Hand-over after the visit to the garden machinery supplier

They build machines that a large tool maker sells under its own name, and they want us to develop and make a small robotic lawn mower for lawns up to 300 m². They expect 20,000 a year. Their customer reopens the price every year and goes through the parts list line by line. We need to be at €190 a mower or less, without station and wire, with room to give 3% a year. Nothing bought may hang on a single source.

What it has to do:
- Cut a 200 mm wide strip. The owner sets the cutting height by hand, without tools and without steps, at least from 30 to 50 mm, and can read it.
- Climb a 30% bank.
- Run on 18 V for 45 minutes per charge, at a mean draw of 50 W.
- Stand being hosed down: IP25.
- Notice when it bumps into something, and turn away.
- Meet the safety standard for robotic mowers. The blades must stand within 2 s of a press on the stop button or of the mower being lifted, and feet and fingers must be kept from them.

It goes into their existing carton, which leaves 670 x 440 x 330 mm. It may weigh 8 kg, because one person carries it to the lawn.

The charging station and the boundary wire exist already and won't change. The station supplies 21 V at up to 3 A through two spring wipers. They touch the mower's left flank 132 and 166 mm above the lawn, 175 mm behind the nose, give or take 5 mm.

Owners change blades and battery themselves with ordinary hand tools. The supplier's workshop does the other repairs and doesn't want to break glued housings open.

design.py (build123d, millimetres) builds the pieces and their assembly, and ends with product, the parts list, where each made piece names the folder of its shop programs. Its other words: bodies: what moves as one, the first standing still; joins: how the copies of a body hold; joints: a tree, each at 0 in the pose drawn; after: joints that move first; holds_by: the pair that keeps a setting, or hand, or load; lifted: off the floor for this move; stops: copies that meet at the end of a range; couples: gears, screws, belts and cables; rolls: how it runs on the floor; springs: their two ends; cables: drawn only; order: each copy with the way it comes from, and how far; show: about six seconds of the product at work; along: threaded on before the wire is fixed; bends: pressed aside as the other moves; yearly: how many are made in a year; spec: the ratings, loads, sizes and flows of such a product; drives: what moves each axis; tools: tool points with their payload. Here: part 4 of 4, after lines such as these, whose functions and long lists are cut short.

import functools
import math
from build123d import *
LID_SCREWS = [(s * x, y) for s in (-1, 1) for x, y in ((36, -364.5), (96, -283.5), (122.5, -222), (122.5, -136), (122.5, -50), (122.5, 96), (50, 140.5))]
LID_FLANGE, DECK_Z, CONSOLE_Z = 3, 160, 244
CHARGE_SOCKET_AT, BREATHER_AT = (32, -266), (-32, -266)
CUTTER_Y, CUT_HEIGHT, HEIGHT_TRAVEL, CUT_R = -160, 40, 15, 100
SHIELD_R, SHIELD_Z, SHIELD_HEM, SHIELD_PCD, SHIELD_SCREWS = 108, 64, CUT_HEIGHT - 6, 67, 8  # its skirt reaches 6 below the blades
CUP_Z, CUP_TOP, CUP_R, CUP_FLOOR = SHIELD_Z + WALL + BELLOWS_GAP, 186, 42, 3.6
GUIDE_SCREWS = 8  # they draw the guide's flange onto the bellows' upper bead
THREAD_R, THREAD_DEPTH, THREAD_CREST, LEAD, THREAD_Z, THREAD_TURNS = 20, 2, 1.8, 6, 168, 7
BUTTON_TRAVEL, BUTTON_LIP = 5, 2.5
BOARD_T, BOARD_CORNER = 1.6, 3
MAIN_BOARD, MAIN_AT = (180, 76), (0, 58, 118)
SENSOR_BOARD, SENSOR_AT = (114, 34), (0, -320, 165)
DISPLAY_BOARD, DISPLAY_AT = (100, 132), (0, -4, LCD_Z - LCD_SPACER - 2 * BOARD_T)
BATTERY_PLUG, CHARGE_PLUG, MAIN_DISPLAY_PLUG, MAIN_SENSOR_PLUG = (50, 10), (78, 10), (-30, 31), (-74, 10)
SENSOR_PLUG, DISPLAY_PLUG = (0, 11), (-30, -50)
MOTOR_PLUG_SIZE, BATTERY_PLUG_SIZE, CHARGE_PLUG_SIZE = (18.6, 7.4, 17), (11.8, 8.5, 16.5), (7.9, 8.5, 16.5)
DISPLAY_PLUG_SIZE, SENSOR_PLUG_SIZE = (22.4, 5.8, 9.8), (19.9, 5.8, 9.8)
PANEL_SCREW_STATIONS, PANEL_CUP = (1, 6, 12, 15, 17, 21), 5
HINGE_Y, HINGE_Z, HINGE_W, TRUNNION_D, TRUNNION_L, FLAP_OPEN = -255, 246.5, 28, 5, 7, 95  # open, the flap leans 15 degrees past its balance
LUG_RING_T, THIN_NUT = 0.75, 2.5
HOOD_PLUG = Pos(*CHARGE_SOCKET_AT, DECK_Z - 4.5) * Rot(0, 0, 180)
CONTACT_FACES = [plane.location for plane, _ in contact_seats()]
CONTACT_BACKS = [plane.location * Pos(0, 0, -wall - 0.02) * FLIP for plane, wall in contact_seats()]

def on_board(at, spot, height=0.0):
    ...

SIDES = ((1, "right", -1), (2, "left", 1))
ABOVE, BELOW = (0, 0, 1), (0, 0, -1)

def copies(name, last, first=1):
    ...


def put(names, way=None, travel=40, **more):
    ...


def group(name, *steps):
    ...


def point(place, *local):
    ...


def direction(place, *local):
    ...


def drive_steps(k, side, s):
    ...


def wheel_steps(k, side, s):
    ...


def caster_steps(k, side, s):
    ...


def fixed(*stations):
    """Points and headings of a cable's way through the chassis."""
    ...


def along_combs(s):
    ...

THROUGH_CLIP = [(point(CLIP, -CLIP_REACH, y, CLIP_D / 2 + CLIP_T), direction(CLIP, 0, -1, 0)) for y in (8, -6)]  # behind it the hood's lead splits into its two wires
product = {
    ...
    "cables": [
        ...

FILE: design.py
        # the two leads that end on the lid each have a loop, and let it stand on edge beside the tub
        {"d": 4, "finish": "grey plastic", "through": fixed((on_board(DISPLAY_AT, DISPLAY_PLUG, -BOARD_T - DISPLAY_PLUG_SIZE[2]), BELOW), ((-22, -28, 196), (0.4, 1, 0)), ((-8, 42, 192), (0, 1, 0)), ((16, 62, 190), (1, 0, 0)), ((40, 40, 186), (0, -1, 0)),
                                                            ((36, -36, 178), (0, -1, 0)), ((0, -62, 174), (-1, 0, 0)), ((-48, -30, 170), (0, 1, 0)), ((-40, 58, 164), (0.3, 1, -0.2)),
                                                            (on_board(MAIN_AT, MAIN_DISPLAY_PLUG, DISPLAY_PLUG_SIZE[2]), BELOW))},
        {"d": 4.5, "finish": "black rubber", "through": fixed((on_board(MAIN_AT, CHARGE_PLUG, CHARGE_PLUG_SIZE[2]), ABOVE), ((86, 48, 152), (0.3, -1, 0)), *along_combs(1), ((72, -254, 124), (-1, -1.1, 0)), ((20, -292, 122), (-1, 0, 0)),
                                                              ((-38, -290, 122), (-1, 0.1, 0)), ((-56, -270, 122), (0, 1, 0)), ((-34, -252, 121), (1, 0, 0)), ((10, -262, 121), (1, -0.2, 0)), ((*CHARGE_SOCKET_AT, DECK_Z - 19), ABOVE))},
        {"d": 4, "finish": "grey plastic", "through": fixed((on_board(MAIN_AT, MAIN_SENSOR_PLUG, SENSOR_PLUG_SIZE[2]), ABOVE), ((-86, 45, 147), (-0.4, -1, 0)), *along_combs(-1), ((-62, -262, 133), (1, -0.9, 0.1)), ((-18, -296, 136), (1, -0.7, 0)),
                                                            (on_board(SENSOR_AT, SENSOR_PLUG, -BOARD_T - SENSOR_PLUG_SIZE[2]), ABOVE))},
        # it stays outside the sealed chassis; its loop lies on the deck, and lets the hood be lifted off and stood on edge to be unplugged
        {"d": 4.5, "finish": "black rubber", "through": fixed((point(HOOD_PLUG, 29, 0, 26), (-1, 0, 0)), ((-40, -276, 178), (-1, -0.2, -0.1)), ((-70, -272, 170), (-1, 0.5, -0.1)), ((-80, -246, 165), (0.3, 1, 0)), ((-52, -234, 163), (1, -0.1, 0)),
                                                              ((0, -238, 163), (1, 0, 0)), ((60, -232, 163), (1, 0.3, 0)), ((104, -214, 166), (1, 0.3, 0.1)), ((128, -200, 184), (0, 0.5, 1)), ((122, -188, 210), (0, 0.3, 1)), *THROUGH_CLIP)},
        *[{"d": 2, "finish": colour, "through": fixed(THROUGH_CLIP[-1], ((163, -146, 212), (0, -0.2, -1)), (point(back, 17, 0, THIN_NUT + 1.65), direction(back, -1, 0, 0)))} for back, colour in zip(CONTACT_BACKS, ("black plastic", "red plastic"))],
    ],
    "order": [
        put("Tub-1"),
        *[step for side in SIDES for step in drive_steps(*side)],
        group("cutter", put("Motor cup-1"), put("Motor O-ring-1", ABOVE, 120), put(["Blade motor-1", "Blade motor shaft-1"], ABOVE, 145), put(copies("Motor washer", 4), BELOW), put(copies("Motor screw", 4), BELOW), put("Disc hub-1", BELOW, 25), put("Hub washer-1", BELOW, 10),
              put("Hub screw-1", BELOW, 15), put("Set screw-1", (1, 0, 0), 15)),
        group("height nut", put("Cup cap-1"), put("Height screw-1", ABOVE, 36, lead=LEAD, at=[0, CUTTER_Y, CUP_TOP])),
        put("Bellows-1", ABOVE, 85), put("Cup guide-1", ABOVE), put("Cup spring-1", ABOVE, 45), put(copies("Guide screw", GUIDE_SCREWS), ABOVE, 60), put("@cutter", ABOVE, 115), put("@height nut", ABOVE), put(copies("Cap screw", 4), ABOVE),
        put("Height pointer-1", ABOVE, 15),
        *[step for side in SIDES for step in caster_steps(*side)],
        group("main board", put("Main board-1"), put([*copies("Motor plug", 3), "Battery plug-1", "Charge plug-1", "Sensor plug-1", "Display plug-1"], ABOVE, 10)),
        group("sensor board", put("Sensor board-1"), put("Sensor plug-2", BELOW, 10)),
        group("display board", put("Display board-1"), put("Display plug-2", BELOW, 10), put(["Display header-1", *copies("Display spacer", 4)], ABOVE, 10), put("Display-1", ABOVE, 10),
              put(copies("Display screw", 4), ABOVE, 20), put(copies("Display nut", 4), BELOW, 15)),
        put("@main board", ABOVE), put(copies("Main board screw", 6), ABOVE), put("@sensor board", ABOVE), put(copies("Sensor board screw", 4), ABOVE),
        group("button", put("Stop button-1"), put("Stop magnet-1", BELOW, 10)),
        group("lid", put("Lid-1"), put(["Display window-1", "Sight glass-1", "Knob O-ring-1", "Breather-1", "Charge socket-1"], ABOVE, 25), put(["Breather nut-1", "Charge socket nut-1"], BELOW, 25),
              put("Keypad-1", BELOW, 100), put("@display board", BELOW, 105), put(copies("Display board screw", 4), BELOW, 100),
              put("Stop spring-1", ABOVE, 10), put("@button", ABOVE), put("Button collar-1", ABOVE, 60), put(copies("Collar screw", 4), ABOVE, 70),
              put(copies("Buffer", 4), ABOVE, 70), put(copies("Buffer nut", 4), BELOW, 80), put(copies("Shell post", 4), ABOVE, 35)),
        put("Housing seal-1", ABOVE, 115), put("@lid", ABOVE, 120), put(copies("Lid screw", len(LID_SCREWS)), ABOVE, 25), put("Height knob-1", ABOVE, 20), put("Knob screw-1", ABOVE, 25),
        put("Blade shield-1", BELOW), put(copies("Shield screw", SHIELD_SCREWS), BELOW),
        group("disc", put("Cutting disc-1"), put(copies("Blade", 2), BELOW, 10), put(copies("Blade screw", 4), BELOW, 15), put(copies("Clearing blade", 2), ABOVE, 25), put(copies("Blade nut", 4), ABOVE, 25)),
        put("@disc", BELOW), put(copies("Disc screw", 4), BELOW, 25),
        *[step for side in SIDES for step in wheel_steps(*side)],
        group("hatch", put("Battery hatch-1"), put("Hatch gasket-1", ABOVE, 10), put("Battery-1", ABOVE, 10), put(["Battery pad-1", "Battery plug-2"], ABOVE, 10)),
        put("@hatch", BELOW, 60), put(copies("Hatch screw", 4), BELOW, 20), put("Handle-1", BELOW, 20), put(copies("Handle screw", 4), BELOW, 25),
        group("flap", put("Flap-1"), put(copies("Catch magnet", 4, 3), BELOW, 10)),
        group("shell", put("Shell-1"), *[step for k in (1, 2) for step in (put(f"Charging contact-{k}", direction(CONTACT_FACES[k - 1], 0, 0, 1), 20),
                                                                         *(put(f"{name}-{k}", direction(CONTACT_BACKS[k - 1], 0, 0, 1), 15) for name in ("Contact nut", "Cable lug", "Lug nut")))]),
        group("hood", put("Top panel-1"), put([*copies("Post socket", 4), "Bump magnet-1"], BELOW, 25), put(copies("Catch magnet", 2), ABOVE, 10), put("@flap", ABOVE, 55), put("Hinge arm-1", BELOW, 120), put(copies("Arm screw", 2), BELOW, 120),
              put(copies("Hinge keeper", 2), path=[[0, 0, -8], [0, 12, 0], [0, 0, -100]]), put(copies("Keeper screw", 2), BELOW, 120), put("@shell", BELOW, 140), put("Cable clip-1", BELOW, 20),
              put(copies("Panel screw", 2 * len(PANEL_SCREW_STATIONS)), BELOW, 30)),
        put(["Hood plug-1", "Hood plug ring-1"], ABOVE, 20),  # it hangs on the hood's lead, and is screwed in while the hood stands on edge beside the chassis
        put("@hood", ABOVE, 250),
    ],
    "show": [
        {"move": {"flap": FLAP_OPEN}, "seconds": 0.8},
        {"move": {"knob": 720}, "seconds": 1.2},
        {"move": {"flap": 0}, "seconds": 0.6},
        {"move": {"roll": 600, "disc": -7200}, "seconds": 2.6, "steady": True},
        {"move": {"right caster.turn": 90, "left caster.turn": 90, "disc": -9000}, "seconds": 0.7},
        {"move": {"stop": BUTTON_TRAVEL}, "seconds": 0.3},
        {"move": {"stop": 0}, "seconds": 0.3},
    ],
    "spec": {"size": [600, 400, 300], "grams": 7300, "volts": 18, "watts": 50, "ip": 25, "run_hours": 0.75,
             "work": [{"drive": "knob", "by": "hand", "out": "height", "travel": 2 * HEIGHT_TRAVEL, "newtons": 14}],
             "loads": [{"joint": f"{side} wheel", "newton_metres": 3} for _, side, _ in SIDES]},
}
